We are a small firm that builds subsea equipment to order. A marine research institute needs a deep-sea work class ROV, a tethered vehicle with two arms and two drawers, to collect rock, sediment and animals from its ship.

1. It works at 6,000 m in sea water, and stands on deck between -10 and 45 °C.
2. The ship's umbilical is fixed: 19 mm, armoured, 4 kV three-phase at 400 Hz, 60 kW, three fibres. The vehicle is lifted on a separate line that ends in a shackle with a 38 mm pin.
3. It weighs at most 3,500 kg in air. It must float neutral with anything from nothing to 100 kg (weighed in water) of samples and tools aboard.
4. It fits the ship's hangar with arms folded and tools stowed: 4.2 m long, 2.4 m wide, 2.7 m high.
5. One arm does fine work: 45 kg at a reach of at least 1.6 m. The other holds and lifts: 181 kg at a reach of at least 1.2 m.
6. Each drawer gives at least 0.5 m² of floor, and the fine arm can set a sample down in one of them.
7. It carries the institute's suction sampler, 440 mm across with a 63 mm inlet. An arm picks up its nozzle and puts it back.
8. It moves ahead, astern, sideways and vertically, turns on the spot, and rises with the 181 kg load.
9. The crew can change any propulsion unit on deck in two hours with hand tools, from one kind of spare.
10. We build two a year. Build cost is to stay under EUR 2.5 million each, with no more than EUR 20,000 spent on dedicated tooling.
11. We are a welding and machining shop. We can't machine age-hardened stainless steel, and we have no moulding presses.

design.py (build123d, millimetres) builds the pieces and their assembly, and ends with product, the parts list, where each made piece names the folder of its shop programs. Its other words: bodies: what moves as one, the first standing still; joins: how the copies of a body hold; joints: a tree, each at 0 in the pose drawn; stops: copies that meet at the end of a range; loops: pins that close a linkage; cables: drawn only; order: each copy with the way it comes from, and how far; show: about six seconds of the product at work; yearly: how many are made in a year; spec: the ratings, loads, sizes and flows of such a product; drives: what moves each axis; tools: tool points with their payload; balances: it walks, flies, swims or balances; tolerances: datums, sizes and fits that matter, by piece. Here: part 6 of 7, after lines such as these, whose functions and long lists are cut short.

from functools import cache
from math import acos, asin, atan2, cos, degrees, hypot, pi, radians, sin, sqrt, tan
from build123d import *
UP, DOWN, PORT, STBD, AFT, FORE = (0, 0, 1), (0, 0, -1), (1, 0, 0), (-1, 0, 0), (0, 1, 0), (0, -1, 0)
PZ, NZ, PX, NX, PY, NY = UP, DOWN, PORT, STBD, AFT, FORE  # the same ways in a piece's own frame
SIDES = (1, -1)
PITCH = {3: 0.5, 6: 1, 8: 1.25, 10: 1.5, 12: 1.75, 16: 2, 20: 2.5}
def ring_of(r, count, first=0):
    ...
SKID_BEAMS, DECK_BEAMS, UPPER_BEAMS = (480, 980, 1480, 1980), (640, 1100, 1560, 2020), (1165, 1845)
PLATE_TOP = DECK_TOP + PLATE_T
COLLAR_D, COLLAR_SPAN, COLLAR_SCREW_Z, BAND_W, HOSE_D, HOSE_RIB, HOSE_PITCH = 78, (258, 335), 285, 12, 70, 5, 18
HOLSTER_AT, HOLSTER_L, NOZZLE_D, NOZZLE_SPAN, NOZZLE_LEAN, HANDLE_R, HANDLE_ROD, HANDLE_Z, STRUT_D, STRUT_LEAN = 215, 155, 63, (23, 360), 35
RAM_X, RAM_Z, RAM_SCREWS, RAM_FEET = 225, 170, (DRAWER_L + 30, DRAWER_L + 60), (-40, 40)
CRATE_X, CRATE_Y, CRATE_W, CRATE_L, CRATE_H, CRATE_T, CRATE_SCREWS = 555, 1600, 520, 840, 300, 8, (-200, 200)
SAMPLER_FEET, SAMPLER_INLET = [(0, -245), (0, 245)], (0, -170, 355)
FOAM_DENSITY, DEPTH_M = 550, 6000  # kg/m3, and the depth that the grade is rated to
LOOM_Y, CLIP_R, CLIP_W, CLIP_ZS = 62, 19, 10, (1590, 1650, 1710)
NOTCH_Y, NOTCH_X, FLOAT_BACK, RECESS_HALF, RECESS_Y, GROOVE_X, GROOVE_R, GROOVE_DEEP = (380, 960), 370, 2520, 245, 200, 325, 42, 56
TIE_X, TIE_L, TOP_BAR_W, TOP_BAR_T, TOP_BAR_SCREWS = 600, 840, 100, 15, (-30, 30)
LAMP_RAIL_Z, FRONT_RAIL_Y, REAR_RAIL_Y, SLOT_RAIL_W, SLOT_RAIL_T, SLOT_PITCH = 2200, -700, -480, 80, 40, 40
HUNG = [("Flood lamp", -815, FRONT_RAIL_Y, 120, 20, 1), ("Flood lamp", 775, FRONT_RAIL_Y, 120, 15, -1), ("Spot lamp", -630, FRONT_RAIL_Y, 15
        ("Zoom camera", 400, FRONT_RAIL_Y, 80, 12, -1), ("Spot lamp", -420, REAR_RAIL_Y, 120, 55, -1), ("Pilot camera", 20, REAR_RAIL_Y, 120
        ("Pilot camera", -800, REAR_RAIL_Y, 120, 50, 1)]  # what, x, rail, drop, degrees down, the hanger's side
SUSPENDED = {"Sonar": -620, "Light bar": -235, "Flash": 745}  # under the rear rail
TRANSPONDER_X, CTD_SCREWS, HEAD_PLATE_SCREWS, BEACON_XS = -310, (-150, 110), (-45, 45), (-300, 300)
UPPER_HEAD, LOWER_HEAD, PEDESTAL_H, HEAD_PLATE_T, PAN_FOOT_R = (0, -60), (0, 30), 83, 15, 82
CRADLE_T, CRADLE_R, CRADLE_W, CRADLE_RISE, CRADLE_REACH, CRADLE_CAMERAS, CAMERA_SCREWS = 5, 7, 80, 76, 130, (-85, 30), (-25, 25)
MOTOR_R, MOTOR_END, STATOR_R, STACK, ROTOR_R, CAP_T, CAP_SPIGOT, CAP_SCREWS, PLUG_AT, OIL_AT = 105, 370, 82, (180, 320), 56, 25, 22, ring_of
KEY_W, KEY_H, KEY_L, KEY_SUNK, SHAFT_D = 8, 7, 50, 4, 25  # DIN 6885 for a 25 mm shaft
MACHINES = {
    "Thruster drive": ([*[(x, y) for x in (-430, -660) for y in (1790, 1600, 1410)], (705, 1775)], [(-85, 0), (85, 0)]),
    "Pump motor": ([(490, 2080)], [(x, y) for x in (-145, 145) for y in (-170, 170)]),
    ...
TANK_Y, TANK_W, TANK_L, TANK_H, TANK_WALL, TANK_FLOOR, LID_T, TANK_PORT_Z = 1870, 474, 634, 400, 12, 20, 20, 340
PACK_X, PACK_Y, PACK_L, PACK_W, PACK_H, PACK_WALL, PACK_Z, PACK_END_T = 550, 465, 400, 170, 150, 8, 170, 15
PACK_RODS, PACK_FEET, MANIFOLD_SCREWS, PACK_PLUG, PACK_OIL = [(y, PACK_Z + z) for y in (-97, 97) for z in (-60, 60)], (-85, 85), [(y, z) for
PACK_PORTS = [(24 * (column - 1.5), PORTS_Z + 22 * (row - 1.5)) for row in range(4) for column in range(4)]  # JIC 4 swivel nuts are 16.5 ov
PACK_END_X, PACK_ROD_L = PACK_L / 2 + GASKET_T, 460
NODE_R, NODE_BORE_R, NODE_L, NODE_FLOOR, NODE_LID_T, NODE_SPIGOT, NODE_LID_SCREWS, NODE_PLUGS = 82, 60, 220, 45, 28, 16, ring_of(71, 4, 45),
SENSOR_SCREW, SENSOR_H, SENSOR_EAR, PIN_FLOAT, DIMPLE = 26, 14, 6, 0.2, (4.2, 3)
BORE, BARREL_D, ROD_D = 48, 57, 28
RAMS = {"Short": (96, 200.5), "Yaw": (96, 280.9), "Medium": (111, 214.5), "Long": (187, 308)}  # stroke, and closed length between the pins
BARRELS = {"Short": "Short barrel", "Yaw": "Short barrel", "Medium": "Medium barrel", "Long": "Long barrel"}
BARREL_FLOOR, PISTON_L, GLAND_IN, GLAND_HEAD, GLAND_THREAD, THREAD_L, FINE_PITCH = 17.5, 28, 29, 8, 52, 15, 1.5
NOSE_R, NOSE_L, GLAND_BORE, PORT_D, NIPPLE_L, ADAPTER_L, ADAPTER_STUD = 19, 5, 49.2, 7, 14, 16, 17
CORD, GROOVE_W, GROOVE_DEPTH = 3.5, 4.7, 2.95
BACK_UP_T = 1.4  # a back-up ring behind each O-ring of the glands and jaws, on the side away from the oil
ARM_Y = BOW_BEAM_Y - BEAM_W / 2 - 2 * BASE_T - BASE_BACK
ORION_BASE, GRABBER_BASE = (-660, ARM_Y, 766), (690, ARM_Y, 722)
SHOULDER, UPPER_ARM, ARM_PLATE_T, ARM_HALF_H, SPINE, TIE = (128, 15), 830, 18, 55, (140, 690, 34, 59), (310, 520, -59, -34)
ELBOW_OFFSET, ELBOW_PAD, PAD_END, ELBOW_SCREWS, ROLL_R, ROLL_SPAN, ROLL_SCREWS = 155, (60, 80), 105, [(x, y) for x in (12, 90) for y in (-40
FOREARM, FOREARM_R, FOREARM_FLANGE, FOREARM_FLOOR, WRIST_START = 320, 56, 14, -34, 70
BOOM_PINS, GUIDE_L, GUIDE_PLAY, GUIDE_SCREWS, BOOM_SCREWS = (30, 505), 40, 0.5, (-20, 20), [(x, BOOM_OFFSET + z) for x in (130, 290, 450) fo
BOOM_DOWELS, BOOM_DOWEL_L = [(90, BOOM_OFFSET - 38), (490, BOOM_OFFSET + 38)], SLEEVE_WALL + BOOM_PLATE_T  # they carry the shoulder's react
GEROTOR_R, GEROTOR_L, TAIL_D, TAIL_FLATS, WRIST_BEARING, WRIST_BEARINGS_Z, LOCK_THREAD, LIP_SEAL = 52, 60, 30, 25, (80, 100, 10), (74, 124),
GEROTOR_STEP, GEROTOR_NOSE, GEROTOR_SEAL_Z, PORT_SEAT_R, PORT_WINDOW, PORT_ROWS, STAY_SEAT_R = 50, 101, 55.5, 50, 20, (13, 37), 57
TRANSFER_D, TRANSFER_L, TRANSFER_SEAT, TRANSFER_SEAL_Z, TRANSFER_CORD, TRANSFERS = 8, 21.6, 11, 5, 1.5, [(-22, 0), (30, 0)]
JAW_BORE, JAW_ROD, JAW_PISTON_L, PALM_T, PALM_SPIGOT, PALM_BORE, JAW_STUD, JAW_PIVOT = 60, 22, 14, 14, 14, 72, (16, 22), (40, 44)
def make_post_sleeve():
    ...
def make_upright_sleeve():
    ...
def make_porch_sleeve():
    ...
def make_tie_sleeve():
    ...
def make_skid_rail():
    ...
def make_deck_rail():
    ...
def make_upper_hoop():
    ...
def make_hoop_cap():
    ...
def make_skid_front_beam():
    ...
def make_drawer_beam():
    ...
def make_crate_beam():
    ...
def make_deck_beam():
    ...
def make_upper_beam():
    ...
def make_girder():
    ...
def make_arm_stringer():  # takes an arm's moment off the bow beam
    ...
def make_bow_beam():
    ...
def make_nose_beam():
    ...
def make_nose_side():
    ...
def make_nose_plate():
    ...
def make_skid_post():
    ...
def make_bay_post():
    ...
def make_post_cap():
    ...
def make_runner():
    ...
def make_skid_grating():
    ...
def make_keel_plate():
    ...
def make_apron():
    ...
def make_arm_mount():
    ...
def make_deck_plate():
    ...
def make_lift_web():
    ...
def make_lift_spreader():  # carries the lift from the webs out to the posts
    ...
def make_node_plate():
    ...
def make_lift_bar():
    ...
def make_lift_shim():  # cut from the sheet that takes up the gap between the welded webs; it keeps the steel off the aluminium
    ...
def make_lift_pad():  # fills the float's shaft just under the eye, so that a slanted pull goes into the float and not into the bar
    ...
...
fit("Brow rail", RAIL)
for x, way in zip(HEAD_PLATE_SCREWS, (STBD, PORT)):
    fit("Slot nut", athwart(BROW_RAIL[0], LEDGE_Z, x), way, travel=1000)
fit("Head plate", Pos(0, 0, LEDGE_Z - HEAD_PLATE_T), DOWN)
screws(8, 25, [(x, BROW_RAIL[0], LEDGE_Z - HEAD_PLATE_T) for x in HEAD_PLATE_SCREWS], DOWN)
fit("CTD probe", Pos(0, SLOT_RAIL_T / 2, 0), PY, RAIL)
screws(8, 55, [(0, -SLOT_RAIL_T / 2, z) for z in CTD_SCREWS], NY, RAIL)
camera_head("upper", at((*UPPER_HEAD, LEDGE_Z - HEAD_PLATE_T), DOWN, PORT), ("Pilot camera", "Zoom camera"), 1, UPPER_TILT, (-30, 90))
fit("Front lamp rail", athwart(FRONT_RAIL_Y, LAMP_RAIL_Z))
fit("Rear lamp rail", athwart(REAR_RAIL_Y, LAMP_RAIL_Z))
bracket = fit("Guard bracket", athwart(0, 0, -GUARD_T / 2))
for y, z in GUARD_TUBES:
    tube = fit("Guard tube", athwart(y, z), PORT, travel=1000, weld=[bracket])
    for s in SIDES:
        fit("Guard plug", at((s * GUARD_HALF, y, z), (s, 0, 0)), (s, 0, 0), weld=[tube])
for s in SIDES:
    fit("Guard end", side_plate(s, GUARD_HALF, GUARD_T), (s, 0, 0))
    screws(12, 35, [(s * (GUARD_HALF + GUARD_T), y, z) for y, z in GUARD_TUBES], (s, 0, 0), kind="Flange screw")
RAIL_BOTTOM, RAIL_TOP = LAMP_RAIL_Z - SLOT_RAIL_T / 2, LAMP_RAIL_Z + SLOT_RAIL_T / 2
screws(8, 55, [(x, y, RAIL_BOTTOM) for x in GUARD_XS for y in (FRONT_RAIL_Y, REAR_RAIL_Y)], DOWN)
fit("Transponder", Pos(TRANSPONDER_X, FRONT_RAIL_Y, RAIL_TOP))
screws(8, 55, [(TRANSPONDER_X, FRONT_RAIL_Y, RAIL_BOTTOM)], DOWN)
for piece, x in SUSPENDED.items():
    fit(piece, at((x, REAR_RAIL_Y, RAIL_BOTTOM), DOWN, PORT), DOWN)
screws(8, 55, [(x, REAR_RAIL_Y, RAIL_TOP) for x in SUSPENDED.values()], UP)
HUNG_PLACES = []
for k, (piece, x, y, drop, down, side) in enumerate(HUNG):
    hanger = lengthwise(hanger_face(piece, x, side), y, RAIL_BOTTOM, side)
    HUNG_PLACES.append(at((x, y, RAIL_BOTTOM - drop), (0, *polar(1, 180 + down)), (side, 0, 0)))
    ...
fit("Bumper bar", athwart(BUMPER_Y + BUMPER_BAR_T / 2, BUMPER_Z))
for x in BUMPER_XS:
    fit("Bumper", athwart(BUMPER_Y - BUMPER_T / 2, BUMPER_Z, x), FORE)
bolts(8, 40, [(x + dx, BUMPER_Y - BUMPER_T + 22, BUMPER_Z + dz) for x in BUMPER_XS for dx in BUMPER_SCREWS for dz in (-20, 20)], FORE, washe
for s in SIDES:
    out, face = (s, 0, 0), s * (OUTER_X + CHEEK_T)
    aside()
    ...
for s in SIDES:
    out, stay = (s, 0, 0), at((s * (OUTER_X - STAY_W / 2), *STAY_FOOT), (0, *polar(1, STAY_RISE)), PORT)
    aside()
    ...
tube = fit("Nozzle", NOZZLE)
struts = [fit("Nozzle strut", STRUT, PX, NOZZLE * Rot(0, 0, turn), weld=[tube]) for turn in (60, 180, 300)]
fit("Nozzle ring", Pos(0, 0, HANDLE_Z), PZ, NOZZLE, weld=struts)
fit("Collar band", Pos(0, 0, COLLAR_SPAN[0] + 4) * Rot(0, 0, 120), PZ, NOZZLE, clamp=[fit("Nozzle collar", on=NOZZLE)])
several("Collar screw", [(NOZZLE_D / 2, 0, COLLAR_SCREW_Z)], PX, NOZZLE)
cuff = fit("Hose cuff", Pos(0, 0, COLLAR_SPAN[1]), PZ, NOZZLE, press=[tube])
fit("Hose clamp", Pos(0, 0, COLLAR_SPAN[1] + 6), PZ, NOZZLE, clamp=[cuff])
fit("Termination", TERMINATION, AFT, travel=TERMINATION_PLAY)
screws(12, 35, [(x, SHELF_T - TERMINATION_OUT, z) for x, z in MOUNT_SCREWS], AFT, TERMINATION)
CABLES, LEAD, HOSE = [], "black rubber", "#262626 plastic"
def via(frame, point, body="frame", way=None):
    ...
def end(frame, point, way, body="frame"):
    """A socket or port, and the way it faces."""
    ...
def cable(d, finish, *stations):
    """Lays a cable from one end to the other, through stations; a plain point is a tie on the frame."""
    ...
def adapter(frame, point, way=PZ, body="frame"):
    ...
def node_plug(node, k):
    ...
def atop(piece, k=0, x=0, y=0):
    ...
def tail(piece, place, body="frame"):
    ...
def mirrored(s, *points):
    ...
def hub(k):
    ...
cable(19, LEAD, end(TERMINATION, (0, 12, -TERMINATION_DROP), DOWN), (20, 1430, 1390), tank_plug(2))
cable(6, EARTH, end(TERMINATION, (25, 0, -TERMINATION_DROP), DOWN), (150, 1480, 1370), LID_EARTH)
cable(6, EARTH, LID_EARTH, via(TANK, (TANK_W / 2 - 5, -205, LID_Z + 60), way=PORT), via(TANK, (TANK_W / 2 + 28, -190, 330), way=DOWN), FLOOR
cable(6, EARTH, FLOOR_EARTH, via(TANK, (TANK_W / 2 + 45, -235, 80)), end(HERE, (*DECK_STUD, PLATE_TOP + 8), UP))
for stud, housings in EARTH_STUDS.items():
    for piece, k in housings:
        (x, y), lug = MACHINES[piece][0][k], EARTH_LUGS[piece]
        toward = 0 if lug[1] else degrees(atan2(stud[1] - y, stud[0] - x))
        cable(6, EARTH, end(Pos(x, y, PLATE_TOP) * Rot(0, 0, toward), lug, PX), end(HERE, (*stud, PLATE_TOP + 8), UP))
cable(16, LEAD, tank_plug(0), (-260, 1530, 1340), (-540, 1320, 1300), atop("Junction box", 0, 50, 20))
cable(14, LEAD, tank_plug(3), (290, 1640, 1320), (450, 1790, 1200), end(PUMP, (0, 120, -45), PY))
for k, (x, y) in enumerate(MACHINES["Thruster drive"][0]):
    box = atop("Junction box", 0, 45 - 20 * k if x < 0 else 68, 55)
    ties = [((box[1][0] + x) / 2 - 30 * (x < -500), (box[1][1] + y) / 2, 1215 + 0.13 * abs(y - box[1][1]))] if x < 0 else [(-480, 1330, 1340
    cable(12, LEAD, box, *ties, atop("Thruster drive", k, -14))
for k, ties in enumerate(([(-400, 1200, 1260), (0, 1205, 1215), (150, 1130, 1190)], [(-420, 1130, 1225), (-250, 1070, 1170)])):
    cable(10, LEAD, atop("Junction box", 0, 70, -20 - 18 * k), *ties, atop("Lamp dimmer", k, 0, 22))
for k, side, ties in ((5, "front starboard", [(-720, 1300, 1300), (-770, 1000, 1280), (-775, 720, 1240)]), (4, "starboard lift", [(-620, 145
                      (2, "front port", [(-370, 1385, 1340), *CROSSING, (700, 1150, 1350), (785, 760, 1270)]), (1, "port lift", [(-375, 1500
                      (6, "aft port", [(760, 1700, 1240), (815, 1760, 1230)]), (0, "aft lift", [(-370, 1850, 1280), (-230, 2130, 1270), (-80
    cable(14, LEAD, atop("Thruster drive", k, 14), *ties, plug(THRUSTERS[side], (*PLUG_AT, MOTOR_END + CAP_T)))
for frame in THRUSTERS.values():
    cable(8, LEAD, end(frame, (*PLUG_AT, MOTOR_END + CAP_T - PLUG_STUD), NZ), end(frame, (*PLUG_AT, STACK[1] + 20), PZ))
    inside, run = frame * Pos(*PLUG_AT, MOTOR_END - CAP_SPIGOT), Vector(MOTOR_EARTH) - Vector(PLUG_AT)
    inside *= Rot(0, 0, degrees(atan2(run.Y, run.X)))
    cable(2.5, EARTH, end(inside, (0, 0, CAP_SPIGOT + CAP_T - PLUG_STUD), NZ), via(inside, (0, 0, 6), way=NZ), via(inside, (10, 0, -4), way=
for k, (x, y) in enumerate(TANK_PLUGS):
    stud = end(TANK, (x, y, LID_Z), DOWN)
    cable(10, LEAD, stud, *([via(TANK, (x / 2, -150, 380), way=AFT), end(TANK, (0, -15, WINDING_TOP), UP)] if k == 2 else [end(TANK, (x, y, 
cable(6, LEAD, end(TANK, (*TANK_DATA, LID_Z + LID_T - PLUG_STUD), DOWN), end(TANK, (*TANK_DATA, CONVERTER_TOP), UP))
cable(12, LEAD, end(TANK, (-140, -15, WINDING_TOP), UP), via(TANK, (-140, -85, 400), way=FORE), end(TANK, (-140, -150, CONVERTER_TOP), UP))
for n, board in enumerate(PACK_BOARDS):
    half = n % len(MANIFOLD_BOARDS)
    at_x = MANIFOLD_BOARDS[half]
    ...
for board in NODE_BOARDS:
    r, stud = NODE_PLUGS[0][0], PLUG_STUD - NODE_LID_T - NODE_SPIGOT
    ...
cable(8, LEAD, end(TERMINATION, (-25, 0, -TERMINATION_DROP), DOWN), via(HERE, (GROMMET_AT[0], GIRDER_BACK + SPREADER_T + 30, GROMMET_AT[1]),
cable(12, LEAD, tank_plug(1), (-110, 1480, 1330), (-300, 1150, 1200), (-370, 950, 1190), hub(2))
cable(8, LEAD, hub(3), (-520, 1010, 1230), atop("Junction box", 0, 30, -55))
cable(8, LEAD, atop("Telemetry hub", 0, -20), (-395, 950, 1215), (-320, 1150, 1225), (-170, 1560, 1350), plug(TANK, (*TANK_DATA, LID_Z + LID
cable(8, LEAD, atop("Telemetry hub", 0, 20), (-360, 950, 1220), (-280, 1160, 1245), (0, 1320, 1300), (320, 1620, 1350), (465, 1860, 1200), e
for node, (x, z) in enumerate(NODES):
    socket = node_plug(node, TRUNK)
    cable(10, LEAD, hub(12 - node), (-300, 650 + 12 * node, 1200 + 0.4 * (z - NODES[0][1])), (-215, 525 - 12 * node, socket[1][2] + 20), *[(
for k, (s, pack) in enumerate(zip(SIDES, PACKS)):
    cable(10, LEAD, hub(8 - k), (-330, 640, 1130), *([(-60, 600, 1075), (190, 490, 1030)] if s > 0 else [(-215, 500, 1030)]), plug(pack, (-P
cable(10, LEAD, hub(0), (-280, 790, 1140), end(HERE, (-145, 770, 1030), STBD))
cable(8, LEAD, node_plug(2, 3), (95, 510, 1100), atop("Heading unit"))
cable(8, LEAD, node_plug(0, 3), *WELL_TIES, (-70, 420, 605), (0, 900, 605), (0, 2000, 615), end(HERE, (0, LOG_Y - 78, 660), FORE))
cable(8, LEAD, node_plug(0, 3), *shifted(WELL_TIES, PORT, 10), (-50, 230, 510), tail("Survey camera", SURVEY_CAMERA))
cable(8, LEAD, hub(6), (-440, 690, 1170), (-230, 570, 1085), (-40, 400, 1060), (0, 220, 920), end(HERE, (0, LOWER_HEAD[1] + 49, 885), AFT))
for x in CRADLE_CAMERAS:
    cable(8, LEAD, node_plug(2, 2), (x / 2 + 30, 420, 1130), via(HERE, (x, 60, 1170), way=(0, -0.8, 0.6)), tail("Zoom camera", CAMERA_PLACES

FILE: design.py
for s, piece, x in zip(SIDES[::-1], ("Pilot camera", "Zoom camera"), CRADLE_CAMERAS):
    cable(8, LEAD, node_plug(*((1, 0) if s < 0 else (3, 2))), (s * 100, 470, 1450), (s * 110, 230, 1470), (s * 185, 40, 1430), (s * 205, 20, 1590), (x + s * 85, 160, 1790), tail(piece, CAMERA_PLACES["upper", x], "upper tilt"))

# ---- The two looms that run up the float's nose to the light rack
LOOM = [(185, 480, 1430), (215, 280, 1465), (290, 100, 1470), (GROOVE_X, LOOM_Y, CLIP_ZS[0] - 15), (GROOVE_X, LOOM_Y, CLIP_ZS[-1] + 10), (GROOVE_X, -20, 1785), (GROOVE_X, -230, 1850), (GROOVE_X, -335, 1950), (GROOVE_X, -375, 2060)]
BRANCHES = []
for (piece, x, y, *_), place in zip(HUNG, HUNG_PLACES):
    socket, s = tail(piece, place), 1 if x > 0 else -1
    behind = tuple(Vector(socket[1]) + Vector(socket[2]) * 50 + Vector(-s * 45 * (abs(x) > GROOVE_X) + s * 45 * (abs(x) < GROOVE_X), 0, 12))
    BRANCHES.append((s, "dimmer" if "lamp" in piece else "node", [(s * GROOVE_X, -460, 2135), (s * (GROOVE_X + 20), -570, 2170), behind] if y == FRONT_RAIL_Y and abs(x) > 500 else [behind] if y == REAR_RAIL_Y else [(s * 350, -440, 2135)], socket))
for piece, x in SUSPENDED.items():
    s, r = 1 if x > 0 else -1, {"Sonar": 58, "Light bar": 34, "Flash": 30}[piece]
    BRANCHES.append((s, "hub" if piece == "Light bar" else "node", [(x - s * 50 * (1 if abs(x) > GROOVE_X else -1), -365, 2160)], end(HERE, (x, REAR_RAIL_Y + r, RAIL_BOTTOM - 22), AFT)))
BRANCHES += [(-1, "node", [(-GROOVE_X, -470, 2145), (-GROOVE_X, -570, 2200)], end(HERE, (TRANSPONDER_X, FRONT_RAIL_Y + 45, RAIL_TOP + 35), AFT))]
for s, node, k in ((1, 3, 0), (-1, 1, 2)):
    branches = [b for b in BRANCHES if b[0] == s]
    for (_, fed_by, ties, socket), (u, v) in zip(branches, ring_of(11, len(branches))):
        strand = [(s * x + u, y + v * cos(radians(rise)), z + v * sin(radians(rise))) for (x, y, z), rise in zip(LOOM, (90, 90, 70, 0, 0, 65, 55, 30, 30))]
        strand[3:5] = [via(HERE, point, way=UP) for point in strand[3:5]]
        source = [atop("Lamp dimmer", s < 0, 1.5 * u, v - 8), (s * 238 + u, 890, 1235 + v), (s * 232 + u, 640, 1400 + v)] if fed_by == "dimmer" else [hub(5), (-400, 730, 1280), (-255, 600, 1400)] if fed_by == "hub" else [node_plug(node, k)]
        cable(9, LEAD, *source, *strand, *[(x + u, y, z + v) for x, y, z in ties], socket)
cable(8, LEAD, node_plug(3, 2), *LOOM[:3], *[via(HERE, point, way=UP) for point in LOOM[3:5]], *LOOM[5:-1], (325, -345, 2000), end(RAIL, (0, SLOT_RAIL_T / 2 + 42, 250), PZ))
cable(16, LEAD, hub(4), (-410, 760, 1300), (-265, 610, 1425), (-200, 450, 1440), *shifted(mirrored(-1, *LOOM[1:5]), FORE, 32), (-290, -70, 1785), (-190, -130, 1800), (-130, -110, 1850), end(HERE, (-49, UPPER_HEAD[1], 1905), STBD))

# ---- Hydraulic mains and compensation
PACK_FACE, MAINS = -PACK_L / 2 - PORT_BOSS - PORT_L, len(PACK_PORTS) - 2


def pack_port(pack, k):
    return end(PACKS[pack], (PACK_FACE, *PACK_PORTS[k]), NX)


def tool_port(x, z):
    return end(Pos(*MACHINES["Tool valve pack"][0][0], PLATE_TOP), (x, -92, z), FORE)


cable(25, HOSE, atop("Reservoir"), (660, 1080, 1340), (480, 1400, 1300), (470, 1660, 1200), end(PUMP, (0, 110, 130), PY))
cable(16, HOSE, end(PUMP, (0, 110, 180), PY), (560, 1570, 1170), (650, 1350, 1180), atop("Oil filter", 0, -10))
for k in (0, 1):
    main = [(640, 1230 + 14 * k, 1120), (320, 960 + 14 * k, 1090), (240 + 14 * k, 720, 1010)]
    cable(12, HOSE, atop("Oil filter", k, 10 - 20 * k), *main, (235 + 14 * k, 560, 930), pack_port(0, MAINS + k))
    cable(12, HOSE, atop("Oil filter", k, 10 - 20 * k), *shifted(main, UP, 14), (150, 650 - 14 * k, 985), (-150, 620 - 14 * k, 970), (-245 - 14 * k, 520, 930), pack_port(1, MAINS + k))
    cable(12, HOSE, atop("Oil filter", k, 10 - 20 * k), *shifted(main, UP, 28), (170, 635, 1030), tool_port(100 - 50 * k, 250))
RESERVOIR = Pos(*MACHINES["Reservoir"][0][0], PLATE_TOP)
cable(19, HOSE, atop("Oil filter", 1, 10), (795, 1310, 1170), end(RESERVOIR * Rot(0, 0, 60), (84, 0, 365), PX))  # the return, from its filter
cable(10, HOSE, end(PUMP, (-15, 70, 60), PY), (440, 1720, 1210), (490, 1400, 1250), (600, 1180, 1180), end(RESERVOIR * Rot(0, 0, 120), (84, 0, 385), PX))  # the pump's case drain
cable(8, HOSE, atop("Compensator"), (-730, 1080, 1170), atop("Junction box", 0, -60, -45))
cable(8, HOSE, atop("Compensator", 6), (-420, 960, 1160), (-290, 900, 1060), end(HERE, (-145, 830, 1000), STBD))
cable(8, HOSE, atop("Compensator", 5), (560, 1620, 1190), (540, 1820, 1120), end(PUMP, (0, 120, -75), PY))
for s, pack in zip(SIDES, PACKS):
    cable(8, HOSE, tool_port(s * 100, 200), (s * 200, 590, 1010), adapter(pack, (-PACK_END_X - PACK_END_T, *PACK_OIL), NX))
for source, s, ties in ((atop("Compensator", 2), -1, [(-230, 1480, 1170), (-295, 1700, 1120)]), (atop("Compensator", 3), 1, [(230, 1500, 1170), (300, 1700, 1100)]), (atop("Reservoir", 1), 1, [(330, 1520, 1280), (315, 1750, 1150)])):
    cable(8, HOSE, source, *ties, adapter(TANK, (s * TANK_W / 2, 0, TANK_FLOOR + TANK_PORT_Z), (s, 0, 0)))
for k, name, ties in ((4, "aft port", [(760, 1690, 1300), (812, 1790, 1345)]), (4, "front port", [(720, 1450, 1290), (795, 1150, 1355), (790, 740, 1350)]), (4, "port lift", [(680, 1420, 1340), (620, 1140, 1335), (770, 880, 1410), (815, 725, 1440)]),
                      (1, "aft starboard", [(-780, 960, 1330), (-790, 1500, 1350), (-812, 1780, 1350)]), (1, "front starboard", [(-775, 750, 1270), (-785, 660, 1345)]), (1, "starboard lift", [(-780, 765, 1270), (-825, 700, 1420)]),
                      (1, "aft lift", [(-620, 960, 1290), (-470, 1145, 1300), (-330, 1340, 1390), (-250, 1700, 1370), (-130, 2060, 1280), (-40, 2215, 1265)])):
    cable(8, HOSE, atop("Compensator", k), *ties, adapter(THRUSTERS[name], (*OIL_AT, MOTOR_END + CAP_T)))
for k, (s, y) in enumerate((s, y) for s in SIDES for y in SIDES):
    x = s * (135 + 6 * y)
    cable(10, HOSE, tool_port(s * (75 + 25 * y), 150), (s * 215, 590, 830 + 6 * y), (s * 235, 330, 800 + 6 * y), (s * 160, 240 + 6 * y, 680), (x, 450, 480), (x, 1000, 330), (x + s * 40, SKID_BEAMS[2] + y * (RAM_HALF + 10) - 70, 290),
          end(HERE, (s * RAM_X, SKID_BEAMS[2] + y * (RAM_HALF + 10), RAM_Z + 25), UP))
for k in (0, 1):
    cable(10, HOSE, tool_port(-50 * k, 200), *shifted([(-150, 560, 860), (-170, 320, 800), (-180, 250, 690), (-230, 480, 590), (-330, 1250, 560)], STBD, 12 * k), end(crate, (75, 12 - 24 * k, 350), PORT))


# ---- The arms' hoses and sensor leads
def ports(name):
    frame, stroke = CYLINDERS[name]
    return [end(frame, p, PX, f"{name} barrel") for p in shifted(barrel_ports(stroke), PX, NIPPLE_L)]


def wrist_ports(back, body):
    return [adapter(back * Rot(0, 0, angle), (PORT_SEAT_R, 0, z), PX, body) for angle, z in WRIST_PORTS]


def yaw_hoses(arm, pack, s):
    for k, port in enumerate(ports(f"{arm} yaw")):
        x = port[1][0]
        cable(7, HOSE, pack_port(pack, k), *mirrored(s, (275, 400, 880), (330 + 8 * k, 230, 880)), (x, 0, 875), via(HERE, (x, -125, 845), way=(0, -0.6, -0.8)), port)


def to_knuckle(arm, origin, frame, s, k):
    """The way from a valve pack over the yaw axis, for the k-th hose of the bundle."""
    u, v = 8 * (k % 4) - 12, 8 * (k // 4)
    return [*mirrored(s, (262 + u, 400, 900 + v), (330 + u, 250, 915 + v)), via(HERE, (origin[0] - s * 110 + u, 130, 925 + v), way=(s * 0.8, -0.6, 0)), via(frame, (-20, u, 905 - origin[2] + v), f"{arm} yaw", PX)]


def beside_arm(x, k):
    return via(ARM, (x, -72 - 8 * (k // 8), 8 * (k % 8) - 28), "Orion shoulder")


yaw_hoses("Orion", 1, -1)
yaw_hoses("grabber", 0, 1)
ORION_ENDS = [([pack_port(1, 2 + k)], [via(ARM, (x, -55, -98), "Orion shoulder")], port) for k, (x, port) in enumerate(zip((205, 110), ports("Orion shoulder")))]
ORION_ENDS += [([pack_port(1, 4 + k)], [beside_arm(x - 130, 2 + k), via(ARM, (x, -50, -92), "Orion shoulder")], port) for k, (x, port) in enumerate(zip((570, 690), ports("Orion elbow")))]
DRAIN = atop("Reservoir", 0, -20, -12)
THROUGH_ROLL = [[pack_port(1, 6 + k)] for k in range(8)] + [[DRAIN, (560, 800, 1260), (260, 610, 1060), (-150, 585, 1010), (-240, 480, 950)], [node_plug(0, 0)]]
ORION_ENDS += [(source, [beside_arm(700, 4 + k), via(ELBOW, (30, -100 - 8 * (k // 5), 8 * (k % 5)), "Orion elbow"), via(ROLL, (-45, 125, 30 + 9 * k), "Orion elbow")], end(ROLL, (0, ROLL_R, 35 + 10 * k), PY, "Orion elbow"))
               for k, source in enumerate(THROUGH_ROLL)]
for k, (source, ties, port) in enumerate(ORION_ENDS):
    cable(6, HOSE, *source, *to_knuckle("Orion", ORION_BASE, KNUCKLE, -1, k), via(ARM, (10, -85 - 8 * (k // 8), 8 * (k % 8) - 10), "Orion shoulder"), *ties, port)
for k, x in enumerate((0, UPPER_ARM)):
    cable(5, LEAD, node_plug(0, 2), *to_knuckle("Orion", ORION_BASE, KNUCKLE, -1, len(ORION_ENDS) + k), *[via(ARM, (u, -105, 45), "Orion shoulder") for u in (-20, x - 130)[:k + 1]], end(ARM, (x, -PINS["Arm pin"][1] / 2 - SENSOR_H, 0), NY, "Orion shoulder"))
cable(5, LEAD, node_plug(0, 2), (-250, 400, 940), (-300, 160, 880), (-330, -110, 790), (-520, -130, 665), end(HERE, (ORION_BASE[0] + 18, ARM_Y, ORION_BASE[2] - PINS["Base pin"][1] / 2 - SENSOR_EAR - 2), PORT))
FORE_ENDS = [([via(FORE_ARM, (98, 22, port_z), "Orion roll")], port) for port_z, port in zip((62, 160), ports("Orion pitch"))]
FORE_ENDS += [([via(FORE_ARM, (35 - 9 * k, 68, 200), "Orion roll"), via(YOKE, (35 - 18 * k - 45 * (k // 4), 132 - 35 * (k // 4), 25 + 25 * (k % 2)), "Orion pitch")], port) for k, port in enumerate(wrist_ports(YOKE * Pos(0, 0, WRIST_START), "Orion pitch"))]
FORE_ENDS += [([via(FORE_ARM, (-10, 95, 270), "Orion roll")], end(YOKE, (0, PINS["Arm pin"][1] / 2 + SENSOR_H, 0), PY, "Orion roll"))]
FORE_ENDS += [([via(FORE_ARM, (48, 62, 200), "Orion roll"), via(YOKE, (85, 85, 45), "Orion pitch")], end(YOKE * Pos(0, 0, WRIST_START) * Rot(0, 0, RESOLVER_SOCKET[0]), (PORT_SEAT_R, 0, RESOLVER_SOCKET[1]), PX, "Orion pitch"))]
for k, (ties, port) in enumerate(FORE_ENDS):
    rim = FORE_ARM * Rot(0, 0, 40 + 8 * k)
    cable(6, HOSE, end(rim, (ROLL_R, 0, -8), PX, "Orion roll"), via(rim, (ROLL_R + 26, 0, 22), "Orion roll", PZ), *ties, port)
GRABBER_ENDS = [([via(GRABBER, (150, -105, 130), "grabber yaw"), via(GRABBER, (290, -55, 15 + 130 * k), "grabber yaw")], port) for k, port in enumerate(ports("grabber shoulder"))]

GRABBER_ENDS += [([(GRABBER_BASE[0] + 25 * s + 60, 130, 1010), (GRABBER_BASE[0] + 25 * s + 70, 30, 900), via(GRABBER, (-15, 25 * s, 115), "grabber yaw")], end(BOOM_AXIS, (18, 25 * s, BOOM_PINS[0]), PX, "grabber shoulder")) for s in SIDES]
SERVICE_LOOP = [(380, 175), (505, 300), (380, 425), (255, 300), (400, 190), (540, 235)]  # pays out as the boom drops and extends
GRABBER_ENDS += [([via(BOOM_FRAME, (x, 75 + 8 * k - 18 * n, z), "grabber shoulder") for n, (x, z) in enumerate(SERVICE_LOOP)], port) for k, port in enumerate(wrist_ports(BACK, "grabber boom")[::-1])]
for k, (ties, port) in enumerate(GRABBER_ENDS):
    source = [DRAIN, (560, 830, 1250), (280, 620, 1040), (240, 480, 950)] if port[1] == wrist_ports(BACK, reach)[-1][1] else [pack_port(0, 2 + k)]
    cable(7, HOSE, *source, *to_knuckle("grabber", GRABBER_BASE, GRABBER, 1, k)[:3], *ties, port)


# ---- The sampler's suction hose
def ribbed(finish, *stations):
    """A hose, and the helix that stiffens its wall, a quarter turn at a time."""
    cable(HOSE_D, finish, *stations)
    ties = [(Vector(point), Vector(way).normalized()) for _, point, way in CABLES.pop()["through"]]
    path = Wire([Edge.make_bezier(a, a + u * (b - a).length / 3, b - v * (b - a).length / 3, b) for (a, u), (b, v) in zip(ties, ties[1:])])
    quarters, r = 16 * round(path.length / HOSE_PITCH / 4), HOSE_D / 2 - 0.5
    line, helix, out = [], [], Vector(PORT)
    for k in range(quarters + 1):
        centre, way = path.position_at(k / quarters), path.tangent_at(k / quarters)
        out = way.cross(out).normalized()
        line.append(["frame", tuple(centre), tuple(way)])
        helix.append(["frame", tuple(centre + out * r), tuple((way.cross(out) * (2 * pi * r) + way * HOSE_PITCH).normalized())])
    CABLES.extend([{"d": HOSE_D, "finish": finish, "through": line[::16]}, {"d": HOSE_RIB, "finish": finish, "through": helix[1:-1]}])


ribbed("#b9834e plastic", end(NOZZLE, (0, 0, NOZZLE_SPAN[1]), PZ), (-1140, -890, 690), (-925, -1100, 895), (-700, -1190, 1180), (-610, -1160, 1415), (-585, -1035, 1600), (-605, -825, 1680), (-655, -585, 1575), (-745, -380, 1280), (-813, -265, 925),
       (-805, -235, 730), (-735, -140, 595), (-630, 200, 560), (-CRATE_X, 1000, 510), end(crate, shifted([SAMPLER_INLET], UP, CRATE_T)[0], FORE))


# ======================================================================== materials, and what is bought
ALU, SHEET, HARD, STEEL = "aluminium 6061-T6", "aluminium 5052-H32", "aluminium 7075-T6", "stainless steel 316"
GREY, CREAM, WHITE, YELLOW, BLACK, DARK, SLATE, BRIGHT = "#b4b3ab paint", "#e8e0c8 paint", "#e6e9ea paint", "#f6b000 paint", "#1b1b1c paint", "#34332f paint", "#64625b paint", "stainless steel"
MADE = [
    (ALU, GREY, "Skid rail, Deck rail, Upper hoop, Hoop cap, Skid front beam, Drawer beam, Crate beam, Deck beam, Upper beam, Girder, Arm stringer, Bow beam, Nose beam, Nose side, Nose plate, Skid post, Bay post, Post cap, Skid grating, Keel plate, Apron, Arm mount, "
                "Deck plate, Lift web, Lift spreader, Node plate, Front shelf, Aft shelf, Front rib, Aft rib, Mount pad, Thruster stand, Stand rib, Stern rib, Upright, Porch front, Porch side, Porch back, Porch grating, Porch lug, Stay, Stay brace, Holster, Top bar, Cheek, Cheek lip, Cheek cleat, Bumper bar, "
                "Head plate, Pedestal, Pedestal gusset, Crate floor, Crate side, Crate end, Base plate, Base lug, Grabber lug, Pin boss, Post sleeve, Upright sleeve, Porch sleeve, Tie sleeve, Stay sleeve"),
    (ALU, CREAM, "Guard bracket, Guard end, Guard tube, Guard plug"),
    (ALU, WHITE, "Pack case, Pack lid, Pack port plate, Pack cover, Camera cage"),
    (ALU, "aluminium", "Front lamp rail, Rear lamp rail, Brow rail"),
    (ALU, SLATE, "Motor housing, Motor cap, Pylon, Tank floor, Tank side, Tank end, Tank lid, Grabber knuckle, Boom plate left, Boom plate right, Boom sleeve, Boom clevis, Ram boss"),
    (ALU, "aluminium", "Boom tube, Boom flange"),
    (ALU, DARK, "Spider, Orion knuckle, Upper arm left, Upper arm right, Arm spine, Arm tie, Elbow block, Forearm, Wrist yoke"),
    (HARD, "#6b6640 paint", "Node bottle, Node lid"),
    (SHEET, "aluminium", "Tray, Tray end, Camera cradle"),
    (ALU, "aluminium", "Tray post"),
    (SHEET, BLACK, "Hanger"),
    ("aluminium A356", "aluminium", "Propeller"),
    (STEEL, BRIGHT, "Lift bar, Float insert, Propeller shaft, Nozzle, Nozzle ring, Nozzle strut, Wrist spindle, Transfer tube, Lock ring, Finger palm, Claw palm, Jaw link, Jaw finger, Claw"),
    ("stainless steel 420", BRIGHT, "Short piston rod, Yaw piston rod, Medium piston rod, Long piston rod, Arm pin, Sensor pin, Orion yaw pin, Grabber yaw pin, Base pin, Boom pin, Knuckle pin, Claw pin, Crank pin, Link pin, Jaw piston, Finger crosshead, Claw crosshead, Jaw crank, Wide carrier, Narrow carrier"),
    ("stainless steel 2205", BRIGHT, "Short barrel, Medium barrel, Long barrel"),  # duplex
    ("titanium grade 2", BRIGHT, "Wrist housing"),
    ("phosphor bronze", "bronze", "Gland"),
    ("HDPE", "#1c1c1c plastic", "Runner, Drawer slide, Lift pad"),
    ("acetal (POM)", "white plastic", "Holster liner, Nozzle collar, Lift shim"),
    ("HDPE", "#5c625f plastic", "Bumper"),
    ("HDPE", "#1290e6 plastic", "Duct"),
    ("PP", "#d9d0b4 plastic", "Box pallet, Tray pallet, Box side, Box end, Box strip, Box divider"),
    ("acetal (POM)", "#1c1c1c plastic", "Front guide, Tail guide"),
    ("rubber NBR", "black rubber", "Tank gasket, Pack gasket, Lid gasket, Manifold gasket"),
    ("foam", YELLOW, "Float chin, Float brow, Float crown, Float body, Float top"),
    ("foam", GREY, "Fore block, Aft block, Bow block, Deck block, Stern block"),
    ("FR4", "green plastic", "Switch board"),
]
PIECES = {name: {"folder": name.lower().replace(" ", "_"), "material": material, "finish": finish} for material, finish, names in MADE for name in names.split(", ")}
for piece in PIECES.values():
    if piece["material"] == "foam":
        piece["grade"] = f"syntactic foam {FOAM_DENSITY} kg/m3, rated to {DEPTH_M} m"


def thread(d, depth, way, points, male=False, pitch=None):
    return [{"male": male, "d": d, "pitch": pitch or PITCH[d], "from": p, "to": shifted([p], way, depth)[0]} for p in points]


def buy(pieces, name, material, finish, *grams, threads=None):
    for piece, mass in zip(pieces.split(", "), grams):
        PIECES[piece] = {"bought": name, "material": material, "finish": finish, "grams": mass, **({"threads": threads.get(piece, [])} if threads else {})}


for size, (stroke, _) in RAMS.items():
    PIECES[BARRELS[size]]["threads"] = thread(GLAND_THREAD, THREAD_L, NZ, [(0, 0, barrel_end(stroke))], pitch=FINE_PITCH)
PIECES["Gland"]["threads"] = thread(GLAND_THREAD, THREAD_L - 3.5, PZ, [(0, 0, -THREAD_L)], True, FINE_PITCH)
PIECES["Wrist spindle"]["threads"] = thread(LOCK_THREAD, LOCK_SPAN[1] - LOCK_SPAN[0] - 2.5, PZ, [(0, 0, LOCK_SPAN[0])], True, FINE_PITCH)
PIECES["Lock ring"]["threads"] = thread(LOCK_THREAD, LOCK_SPAN[1] - LOCK_SPAN[0], PZ, [(0, 0, LOCK_SPAN[0])], pitch=FINE_PITCH)
for piece in ("Finger crosshead", "Claw crosshead"):
    PIECES[piece]["threads"] = thread(JAW_STUD[0], JAW_STUD[1] - STUD_RELIEF, PZ, [(0, 0, -JAW_STUD[1])], True)
PIECES["Jaw piston"]["threads"] = thread(JAW_STUD[0], JAW_TAP - 3, NZ, [(0, 0, PISTON_FACE)])
STANDARDS = {"Screw": "ISO4762", "Bolt": "ISO4017", "Button screw": "ISO7380", "Countersunk screw": "ISO10642"}
for piece, (kind, d, length) in FASTENERS.items():
    PIECES[piece] = {"bought": f"{STANDARDS[kind]} M{d}x{length}", "material": STEEL, "finish": BRIGHT} if kind in STANDARDS else {
        "bought": f"flanged button head screw M{d} x {length}, A4, with thread lock", "material": STEEL, "finish": BRIGHT, "threads": thread(d, length, NZ, [(0, 0, 0)], True)}
for piece, name in {**{f"Lock nut M{d}": f"ISO7040 M{d}" for d in NUTS}, "Washer M8": "ISO7089 M8", "Washer M20": "ISO7089 M20", "Tie rod": f"ROD M16x{TIE_L}", "Pack rod": f"ROD M8x{PACK_ROD_L}",
                    "Washer M12": "wide washer for M12, 60 x 4", "Washer M16": "wide washer for M16, 50 x 3", "Key": f"parallel key {KEY_W} x {KEY_H} x {KEY_L}, DIN 6885"}.items():
    PIECES[piece] = {"bought": name, "material": STEEL, "finish": BRIGHT}
for piece, name in {**{f"Dowel 16x{n}": f"pin 16 x {n}, knurled at one end" for n in (BOOM_DOWEL_L, 80)}, **{piece: f"ground cylinder pin 16 x {n} with a locking flat" for piece, (n, _) in ROD_PINS.items()}}.items():
    PIECES[piece] = {"bought": f"{name}, 17-4 PH aged to H1025, yield 1000 MPa", "material": "stainless steel 17-4 PH", "finish": BRIGHT}
O_RINGS = {"Motor O-ring": 2 * STATOR_R - 6.5, "Node O-ring": 2 * NODE_BORE_R - 6.5, "Gerotor O-ring": GEROTOR_NOSE - 6.5, "Gland O-ring": BORE - 5.5, "Jaw O-ring": JAW_BORE - 6.5, "Palm O-ring": PALM_BORE - 6.5, "Jaw rod O-ring": JAW_ROD - 0.5}
PIECES.update({piece: {"bought": f"ORING {bore}x{CORD}", "material": "rubber NBR"} for piece, bore in O_RINGS.items()})
PIECES["Transfer O-ring"] = {"bought": f"ORING 5.5x{TRANSFER_CORD}", "material": "rubber NBR"}
buy("Piston seal", "double-acting piston seal 48 x 37 x 4.2, PTFE ring on a rubber energiser", "rubber NBR", "black rubber", 4)
buy("Wear band", "split wear band 48 x 44.9 x 4", "PTFE", "#6b4a2a plastic", 2)
PIECES["Wear band"]["flexible"] = True
buy("Gland back-up ring", f"scarf-cut PTFE back-up ring {GLAND_GROOVE[0]:g} x {GLAND_BORE} x {BACK_UP_T}", "PTFE", "white plastic", 1.3)  # it is sprung into its groove; the scarf is drawn closed
PIECES["Gland back-up ring"]["flexible"] = True
JAW_BACK_UPS = {"Jaw back-up ring": (JAW_BORE - 2 * GROOVE_DEPTH, JAW_BORE - 0.04), "Palm back-up ring": (PALM_BORE - 2 * GROOVE_DEPTH, PALM_BORE),
                "Jaw rod back-up ring": (JAW_ROD, JAW_ROD + 2 * (GROOVE_DEPTH - 0.03)), "Transfer back-up ring": (5.6, TRANSFER_D)}  # bore, outside
for (piece, (bore, outside)), grams in zip(JAW_BACK_UPS.items(), (1.6, 2, 0.7, 0.1)):
    buy(piece, f"scarf-cut PTFE back-up ring {bore:g} x {round(outside, 1):g} x {BACK_UP_T}", "PTFE", "white plastic", grams)
    PIECES[piece]["flexible"] = True
buy("Rod seal", "U-cup rod seal 28 x 36 x 5.7, 400 bar", "rubber NBR", "black rubber", 3)
buy("Rod wiper", "press-in wiper ring 28 x 36 x 5", "rubber NBR", "black rubber", 2)
buy("Jaw wiper", "wiper ring 22 x 30 x 5", "rubber NBR", "black rubber", 2)
buy("Pin lock screw", "dog point set screw M6 x 20, A4, with thread lock", STEEL, BRIGHT, 3, threads={"Pin lock screw": thread(6, 16, PZ, [(0, 0, 1)], True)})
buy("Rod pin screw", "dog point set screw M6 x 10, A4, with thread lock", STEEL, BRIGHT, 1.5, threads={"Rod pin screw": thread(6, 7.5, PZ, [(0, 0, 1)], True)})
buy("Collar screw", "cup point set screw M6 x 12, A4", STEEL, BRIGHT, 2, threads={"Collar screw": thread(6, 11, PZ, [(0, 0, 1)], True)})
buy("Liner screw", "flat point set screw M6 x 6, A4, with thread lock", STEEL, BRIGHT, 1, threads={"Liner screw": thread(6, 5, PZ, [(0, 0, 1)], True)})
buy("Slot nut", "slot nut M8 for 40 mm extrusions", STEEL, BRIGHT, 12, threads={"Slot nut": thread(*SLOT_NUT_TAPS)})
buy("Rivet nut", "rivet nut M8 with a flush head, for an 11 hole", STEEL, BRIGHT, 6, threads={"Rivet nut": thread(*RIVET_TAPS)})
buy("Hose nipple", "weld-on hose nipple, JIC 4", STEEL, BRIGHT, 9)

buy("Hose adapter", "hose adapter, long M8 stud with its seal to JIC 4", STEEL, BRIGHT, 16, threads={"Hose adapter": thread(8, ADAPTER_STUD, NZ, [(0, 0, 0)], True)})
buy("Grommet", "cable grommet for a 50 hole", "rubber NBR", "black rubber", 22)
buy("Hose cuff", "cuff for a 63 mm suction hose", "rubber NBR", "#b9834e plastic", 25)
buy("Hose clamp", "worm-drive hose clamp 60-80, A4", STEEL, BRIGHT, 30)
buy("Collar band", "worm-drive hose clamp 70-90, A4", STEEL, BRIGHT, 32)
buy("Loom clip", "bonded cable clip for a 38 mm loom", "PA6", "#1c1c1c plastic", 8)
buy("Lens hood", "rubber lens hood for a 110 mm camera", "rubber NBR", "black rubber", 260)
buy("Holster lip", "wiper ring 63 x 71 x 5", "rubber NBR", "black rubber", 4)
buy("Bleed screw", "bleed screw M8 with its seal", STEEL, BRIGHT, 11, threads={"Bleed screw": thread(8, BLEED_STUD, NZ, [(0, 0, 0)], True)})
buy("Penetrator", "subsea power penetrator 5 kV 100 A with its seal, M20", STEEL, "black rubber", 260, threads={"Penetrator": thread(20, LID_T, NZ, [(0, 0, 0)], True)})
buy("Standoff", "hexagon standoff M3 x 45 with a 20 stud", "brass C360", "brass", 8, threads={"Standoff": thread(*STANDOFF_TAPS) + thread(3, STANDOFF_STUD, NZ, [(0, 0, 0)], True)})
buy("Board spacer", "nylon spacer 3.2 x 6 x 10", "PA6", "white plastic", 0.3)
buy("Bush", "flanged composite plain bearing 20 x 23 x 17", "PTFE", "#2a2a2a plastic", 7)
buy("Yaw bush", "flanged composite plain bearing 30 x 34 x 17", "PTFE", "#2a2a2a plastic", 12)
buy("Eye bush", "composite plain bearing 20 x 23 x 50", "PTFE", "#2a2a2a plastic", 12)
buy("Rod bush", "composite plain bearing 16 x 18 x 25", "PTFE", "#2a2a2a plastic", 4)
buy("Long bush", "flanged composite plain bearing 20 x 23 x 25", "PTFE", "#2a2a2a plastic", 9)
buy("Front bearing inner, Front bearing outer", "ball bearing 6207, 35 x 72 x 17", "bearing steel 100Cr6", "steel", 90, 200)
buy("Rear bearing inner, Rear bearing outer", "ball bearing 6206, 30 x 62 x 16", "bearing steel 100Cr6", "steel", 65, 135)
buy("Wrist bearing inner, Wrist bearing outer", "angular contact ball bearing 71816, 80 x 100 x 10", "bearing steel 100Cr6", "steel", 55, 95)
# All ball bearings are sealed in and run in oil; the sea does not reach them.
# The seal's head is drawn with its bellows free; it grips the shaft, and its spring bears on the shaft's shoulder.
buy("Face seal, Seal head", "mechanical shaft seal for a 30 shaft: seat 52 x 12 in a rubber cup, sprung bellows head 43 x 28", "rubber NBR", "black rubber", 50, 70)
buy("Seal circlip", "internal circlip DIN 472, 52 x 2, A4", STEEL, BRIGHT, 8)
buy("Lip seal", "rotary shaft seal 90 x 110 x 8", "rubber NBR", "black rubber", 40)
buy("Bonded seal", "self-centring bonded seal M6, 6.7 x 11 x 1, A4 ring with an NBR lip", STEEL, BRIGHT, 0.4)
buy("Thruster stator, Thruster rotor", "frameless brushless motor 600 V 8 kW, 164 x 140, with Hall sensors as encoder", "electrical steel M400-50A", "copper", 12500, 8600)
buy("Gerotor case, Gerotor rotor", "hydraulic gerotor motor 80 cm3, 207 bar, with rotary union, drain port, resolver and seals", STEEL, "steel", 1700, 1400, threads={"Gerotor case": [t for taps in GEROTOR_TAPS for t in thread(*taps)]})
buy("Roll actuator case, Roll actuator output", "hydraulic rotary actuator 270 deg, 400 N m at 207 bar, with resolver, seven-way rotary union and slip ring", ALU, "#4b4b48 paint", 5200, 2800, threads={"Roll actuator case": thread(*ROLL_CASE_TAPS), "Roll actuator output": thread(*ROLL_OUTPUT_TAPS)})
buy("Boom ram barrel, Boom ram rod", "hydraulic cylinder, bore 40, rod 22, stroke 305, 207 bar", STEEL, BRIGHT, 3000, 1500)
buy("Drawer ram barrel, Drawer ram rod", "hydraulic cylinder, bore 40, rod 20, stroke 600, 207 bar", STEEL, BRIGHT, 5000, 2500)
buy("Pan base, Pan tilt head, Tilt shaft", "oil-filled pan and tilt actuator 26 V, worm geared, 45 N m, with potentiometers, and built-in drivers on RS-485", ALU, "#77736a paint", 2200, 3800, 400, threads={"Tilt shaft": thread(*TILT_TAPS)})
for piece, pins in (("Connector", "16 pins"), ("Motor connector", "600 V, 3 power pins, 1 earth pin and 6 signal pins")):
    buy(piece, f"subsea bulkhead connector with its seal and keyed plug, {pins}, M16", STEEL, "black rubber", 90, threads={piece: thread(16, PLUG_STUD, NZ, [(0, 0, 0)], True)})
buy("Joint sensor", "contactless angle encoder in titanium with a serial output, for a magnet on the shaft's end", "titanium grade 2", BRIGHT, 60)
buy("Sensor magnet", "encoder magnet, sealed in an M12 screw", "titanium grade 2", BRIGHT, 20, threads={"Sensor magnet": thread(12, STUD_L, NZ, [(0, 0, 0)], True)})
for piece, name in (("Flasher", "xenon recovery flasher with its own cells"), ("Radio beacon", "VHF recovery beacon with its own cells")):
    buy(piece, name, ALU, BLACK, 500, threads={piece: thread(12, STUD_L, NZ, [(0, 0, 0)], True)})
for piece, name, finish, grams in (("Flood lamp", "subsea discharge lamp 400 W", BLACK, 3600), ("Spot lamp", "subsea halogen lamp 250 W", BLACK, 1100), ("Zoom camera", "subsea colour zoom camera 26 V", BRIGHT, 2600),
                                   ("Pilot camera", "subsea monochrome camera 26 V", BRIGHT, 900), ("Survey camera", "subsea HD camera 26 V", SLATE, 4200)):
    buy(piece, name, "titanium grade 2", finish, grams, threads={piece: thread(*optic_taps(piece))})
    buy(piece + " port", name, "glass", "#f2f2ee plastic" if "lamp" in piece else "#10161c plastic", grams / 20)
for piece, name, finish, grams in (("Sonar", "scanning sonar 26 V", BRIGHT, 4500), ("Light bar", "subsea LED light bar on its driver bottle, 26 V", "#3a3a3a paint", 3800), ("Flash", "subsea LED flash 26 V", BLACK, 3400), ("Transponder", "acoustic positioning transponder", BLACK, 2400)):
    buy(piece, name, ALU, finish, grams, threads={piece: thread(*STEM_TAPS)})
buy("CTD probe", "conductivity, temperature and depth probe", "titanium grade 2", SLATE, 2700, threads={"CTD probe": thread(*CTD_TAPS)})
buy("Doppler log", "Doppler velocity log 26 V", "titanium grade 2", SLATE, 12000, threads={"Doppler log": thread(*LOG_TAPS)})
buy("Termination", "potted termination for a 19 mm armoured umbilical with three cores and three fibres, with flange and bend stiffener", STEEL, BRIGHT, 12000)
buy("Pump motor", "oil-filled subsea motor 600 V 15 kW with its inverter on RS-485", ALU, "#8a6a2a paint", 95000, threads={"Pump motor": thread(*PUMP_TAPS)})
buy("Valve manifold", "manifold with eight spring-centred 4/3 proportional valves, two 26 V coils each, pilot check and relief valves, 16 JIC 4 ports", ALU, SLATE, 14000, threads={"Valve manifold": [t for taps in MANIFOLD_TAPS for t in thread(*taps)]})
for piece, name, material, finish, grams in (
        ("Pump", "axial piston pump 39 L/min, 207 bar, SAE B flange", "ductile iron", BLACK, 18000), ("Transformer", "oil-immersed three-phase transformer 4 kV to 440 V, 60 kVA, 400 Hz", "electrical steel M400-50A", "copper", 210000),
        ("Converter", "pressure-tolerant rectifier 600 V 100 A and converter 26 V 30 A, with fuses, contactor, an insulation monitor that trips it, and RS-485", ALU, SLATE, 38000), ("Thruster drive", "brushless drive 600 V 20 A in a 6,000 m housing", "titanium grade 2", SLATE, 15000),
        ("Compensator", "oil compensator 1.28 L, 0.15 to 0.55 bar, G3/8 ports", "acetal (POM)", "#8a6a2a plastic", 3270), ("Reservoir", "compensated oil reservoir 8 L", ALU, "#2b2620 paint", 16000), ("Oil filter", "pressure filter 10 um, 207 bar", STEEL, BRIGHT, 6500),
        ("Tool valve pack", "oil-filled valve pack, 12 stations, 26 V", ALU, "#9c9a5c paint", 30000), ("Heading unit", "gyro heading, attitude and depth unit in a 6,000 m housing", "titanium grade 2", DARK, 20000),
        ("Telemetry hub", "fibre-optic multiplexer with Ethernet switch, eight RS-485 ports and ten fused outlets 26 V 8 A, in a 6,000 m housing", "titanium grade 2", SLATE, 16000),
        ("Multiplexer card", "multiplexer card 26 V: 3 video, 8 serial and 2 resolver inputs to Ethernet", "FR4", "green plastic", 70),
        ("Junction box", "oil-filled junction box 600 V with seven fuses of 25 A and two of 4 A", ALU, SLATE, 14000), ("Lamp dimmer", "four-channel lamp dimmer 600 V to 120 V, 1.6 kW, fused, with an earth-fault trip, in a 6,000 m housing", "titanium grade 2", SLATE, 7000),
        ("Trim weight", "lead trim weight 22 kg", "lead", SLATE, 22000), ("Anode", "bolt-on zinc anode", "zinc", "zinc", 1700), ("Suction sampler", "suction sampler with pump and a carousel of eight 2.2 L jars", "acrylic", "#dfe6e6 plastic", 28000)):
    buy(piece, name, material, finish, grams)


SECONDS = (1.3, 1.2, 0.8, 1.5, 0.8, 0.5)
MOVES = {
    **{f"{side} propeller": (720, 1440, 1800, 2520, 2880, 3240) for side in THRUSTERS},
    "Orion yaw rod": (3, 19, 19, 69, 69, 69), "Orion shoulder rod": (22, -23, -23, 22, -2, -2), "Orion elbow rod": (65, 76, 76, 67, 70, 70), "Orion roll": (5, 10, 10, 0, 0, 0), "Orion pitch rod": (-5, -9, -9, 34, 28, 28),
    "Orion wrist": (20, 180, 180, 180, 180, 180), "Orion jaw": (18, 18, 2, 2, 2, 14),
    "grabber yaw rod": (0, -18, -18, -26, -26, -26), "grabber shoulder rod": (-117, -181, -181, -97, -97, -97), "grabber boom": (5, 300, 300, 5, 5, 5), "grabber wrist": (10, 90, 90, 90, 90, 90), "grabber jaw": (2, 19, 3, 3, 3, 3),
    "port drawer": (0, 0, 590, 590, 590, 590), "starboard drawer": (0, 0, 450, 450, 450, 450),
    "lower pan": (0, -10, -10, 25, 25, 25), "lower tilt": (-55, -55, -55, -55, -55, -55), "upper pan": (0, 10, 10, -25, -25, -25), "upper tilt": (-15, -15, -15, 20, 20, 20),
}
SHOW = [{"move": {name: values[k] for name, values in MOVES.items()}, "seconds": seconds} for k, seconds in enumerate(SECONDS)]

if __name__ == "__main__":
    def copies(name, shape):
        return [place * shape for place in PLACES[name]]

    assembly = Compound(children=[
        *copies("Skid rail", make_skid_rail()),  # Skid rail
        *copies("Skid front beam", make_skid_front_beam()),  # Skid front beam
        *copies("Porch sleeve", make_porch_sleeve()),  # Porch sleeve
        *copies("Drawer beam", make_drawer_beam()),  # Drawer beam
        *copies("Crate beam", make_crate_beam()),  # Crate beam
        *copies("Skid grating", make_skid_grating()),  # Skid grating
        *copies("Keel plate", make_keel_plate()),  # Keel plate
        *copies("Skid post", make_skid_post()),  # Skid post
        *copies("Post cap", make_post_cap()),  # Post cap
        *copies("Runner", make_runner()),  # Runner
        *copies("Porch back", make_porch_back()),  # Porch back
        *copies("Porch side", make_porch_side()),  # Porch side
        *copies("Porch front", make_porch_front()),  # Porch front
        *copies("Porch grating", make_porch_grating()),  # Porch grating
        *copies("Porch lug", make_porch_lug()),  # Porch lug
        *copies("Stay brace", make_stay_brace()),  # Stay brace
        *copies("Drawer slide", make_drawer_slide()),  # Drawer slide
        *copies("Box pallet", make_box_pallet()),  # Box pallet
        *copies("Box side", make_box_side()),  # Box side
        *copies("Box end", make_box_end()),  # Box end
        *copies("Box divider", make_box_divider()),  # Box divider
        *copies("Box strip", make_box_strip()),  # Box strip
        *copies("Tray pallet", make_tray_pallet()),  # Tray pallet
        *copies("Tray", make_tray()),  # Tray
        *copies("Tray post", make_tray_post()),  # Tray post
        *copies("Tray end", make_tray_end()),  # Tray end
        *copies("Crate floor", make_crate_floor()),  # Crate floor
        *copies("Crate side", make_crate_side()),  # Crate side
        *copies("Crate end", make_crate_end()),  # Crate end
        *copies("Deck rail", make_deck_rail()),  # Deck rail
        *copies("Post sleeve", make_post_sleeve()),  # Post sleeve
        *copies("Upright sleeve", make_upright_sleeve()),  # Upright sleeve
        *copies("Deck beam", make_deck_beam()),  # Deck beam
        *copies("Bow beam", make_bow_beam()),  # Bow beam
        *copies("Arm stringer", make_arm_stringer()),  # Arm stringer
        *copies("Apron", make_apron()),  # Apron
        *copies("Nose side", make_nose_side()),  # Nose side
        *copies("Nose beam", make_nose_beam()),  # Nose beam
        *copies("Nose plate", make_nose_plate()),  # Nose plate
        *copies("Pedestal", make_pedestal()),  # Pedestal
        *copies("Pedestal gusset", make_pedestal_gusset()),  # Pedestal gusset
        *copies("Arm mount", make_arm_mount()),  # Arm mount
        *copies("Deck plate", make_deck_plate()),  # Deck plate
        *copies("Bow block", make_bow_block()),  # Bow block
        *copies("Deck block", make_deck_block()),  # Deck block
        *copies("Stern block", make_stern_block()),  # Stern block
        *copies("Bay post", make_bay_post()),  # Bay post
        *copies("Upper hoop", make_upper_hoop()),  # Upper hoop
        *copies("Hoop cap", make_hoop_cap()),  # Hoop cap
        *copies("Upper beam", make_upper_beam()),  # Upper beam
        *copies("Tie sleeve", make_tie_sleeve()),  # Tie sleeve
        *copies("Lift web", make_lift_web()),  # Lift web
        *copies("Lift spreader", make_lift_spreader()),  # Lift spreader
        *copies("Node plate", make_node_plate()),  # Node plate
        *copies("Girder", make_girder()),  # Girder
        *copies("Front shelf", make_front_shelf()),  # Front shelf
        *copies("Aft shelf", make_aft_shelf()),  # Aft shelf
        *copies("Front rib", make_front_rib()),  # Front rib
        *copies("Aft rib", make_aft_rib()),  # Aft rib

        *copies("Mount pad", make_mount_pad()),  # Mount pad
        *copies("Lift bar", make_lift_bar()),  # Lift bar
        *copies("Lift shim", make_lift_shim()),  # Lift shim
        *copies("Lift pad", make_lift_pad()),  # Lift pad
        *copies("Tank floor", make_tank_floor()),  # Tank floor
        *copies("Tank side", make_tank_side()),  # Tank side
        *copies("Tank end", make_tank_end()),  # Tank end
        *copies("Tank gasket", make_tank_gasket()),  # Tank gasket
        *copies("Tank lid", make_tank_lid()),  # Tank lid
        *copies("Pack port plate", make_pack_port_plate()),  # Pack port plate
        *copies("Manifold gasket", make_manifold_gasket()),  # Manifold gasket
        *copies("Switch board", make_switch_board()),  # Switch board
        *copies("Pack case", make_pack_case()),  # Pack case
        *copies("Pack gasket", make_pack_gasket()),  # Pack gasket
        *copies("Lid gasket", make_lid_gasket()),  # Lid gasket
        *copies("Pack lid", make_pack_lid()),  # Pack lid
        *copies("Pack cover", make_pack_cover()),  # Pack cover
        *copies("Node bottle", make_node_bottle()),  # Node bottle
        *copies("Node lid", make_node_lid()),  # Node lid
        *copies("Motor housing", make_motor_housing()),  # Motor housing
        *copies("Propeller shaft", make_propeller_shaft()),  # Propeller shaft
        *copies("Motor cap", make_motor_cap()),  # Motor cap
        *copies("Spider", make_spider()),  # Spider
        *copies("Propeller", make_propeller()),  # Propeller
        *copies("Duct", make_duct()),  # Duct
        *copies("Pylon", make_pylon()),  # Pylon
        *copies("Thruster stand", make_thruster_stand()),  # Thruster stand
        *copies("Stand rib", make_stand_rib()),  # Stand rib
        *copies("Stern rib", make_stern_rib()),  # Stern rib
        *copies("Camera cradle", make_camera_cradle()),  # Camera cradle
        *copies("Camera cage", make_camera_cage()),  # Camera cage
        *copies("Orion knuckle", make_orion_knuckle()),  # Orion knuckle
        *copies("Short barrel", make_short_barrel()),  # Short barrel
        *copies("Yaw piston rod", make_yaw_piston_rod()),  # Yaw piston rod
        *copies("Gland", make_gland()),  # Gland
        *copies("Base plate", make_base_plate()),  # Base plate
        *copies("Base lug", make_base_lug()),  # Base lug
        *copies("Pin boss", make_pin_boss()),  # Pin boss
        *copies("Orion yaw pin", make_orion_yaw_pin()),  # Orion yaw pin
        *copies("Base pin", make_base_pin()),  # Base pin
        *copies("Medium barrel", make_medium_barrel()),  # Medium barrel
        *copies("Medium piston rod", make_medium_piston_rod()),  # Medium piston rod
        *copies("Arm spine", make_arm_spine()),  # Arm spine
        *copies("Arm tie", make_arm_tie()),  # Arm tie
        *copies("Upper arm left", make_upper_arm_left()),  # Upper arm left
        *copies("Upper arm right", make_upper_arm_right()),  # Upper arm right
        *copies("Sensor pin", make_sensor_pin()),  # Sensor pin
        *copies("Arm pin", make_arm_pin()),  # Arm pin
        *copies("Elbow block", make_elbow_block()),  # Elbow block
        *copies("Forearm", make_forearm()),  # Forearm
        *copies("Short piston rod", make_short_piston_rod()),  # Short piston rod
        *copies("Wrist housing", make_wrist_housing()),  # Wrist housing
        *copies("Wrist spindle", make_wrist_spindle()),  # Wrist spindle
        *copies("Lock ring", make_lock_ring()),  # Lock ring
        *copies("Transfer tube", make_transfer_tube()),  # Transfer tube
        *copies("Finger palm", make_finger_palm()),  # Finger palm
        *copies("Jaw piston", make_jaw_piston()),  # Jaw piston
        *copies("Finger crosshead", make_finger_crosshead()),  # Finger crosshead
        *copies("Jaw crank", make_jaw_crank()),  # Jaw crank
        *copies("Crank pin", make_crank_pin()),  # Crank pin
        *copies("Jaw finger", make_jaw_finger()),  # Jaw finger
        *copies("Jaw link", make_jaw_link()),  # Jaw link
        *copies("Link pin", make_link_pin()),  # Link pin
        *copies("Wrist yoke", make_wrist_yoke()),  # Wrist yoke
        *copies("Grabber knuckle", make_grabber_knuckle()),  # Grabber knuckle
        *copies("Grabber lug", make_grabber_lug()),  # Grabber lug
        *copies("Grabber yaw pin", make_grabber_yaw_pin()),  # Grabber yaw pin
        *copies("Boom sleeve", make_boom_sleeve()),  # Boom sleeve
        *copies("Boom clevis", make_boom_clevis()),  # Boom clevis
        *copies("Boom tube", make_boom_tube()),  # Boom tube
        *copies("Boom flange", make_boom_flange()),  # Boom flange
        *copies("Claw palm", make_claw_palm()),  # Claw palm
        *copies("Claw crosshead", make_claw_crosshead()),  # Claw crosshead
        *copies("Wide carrier", make_wide_carrier()),  # Wide carrier
        *copies("Claw pin", make_claw_pin()),  # Claw pin
        *copies("Claw", make_claw()),  # Claw
        *copies("Narrow carrier", make_narrow_carrier()),  # Narrow carrier
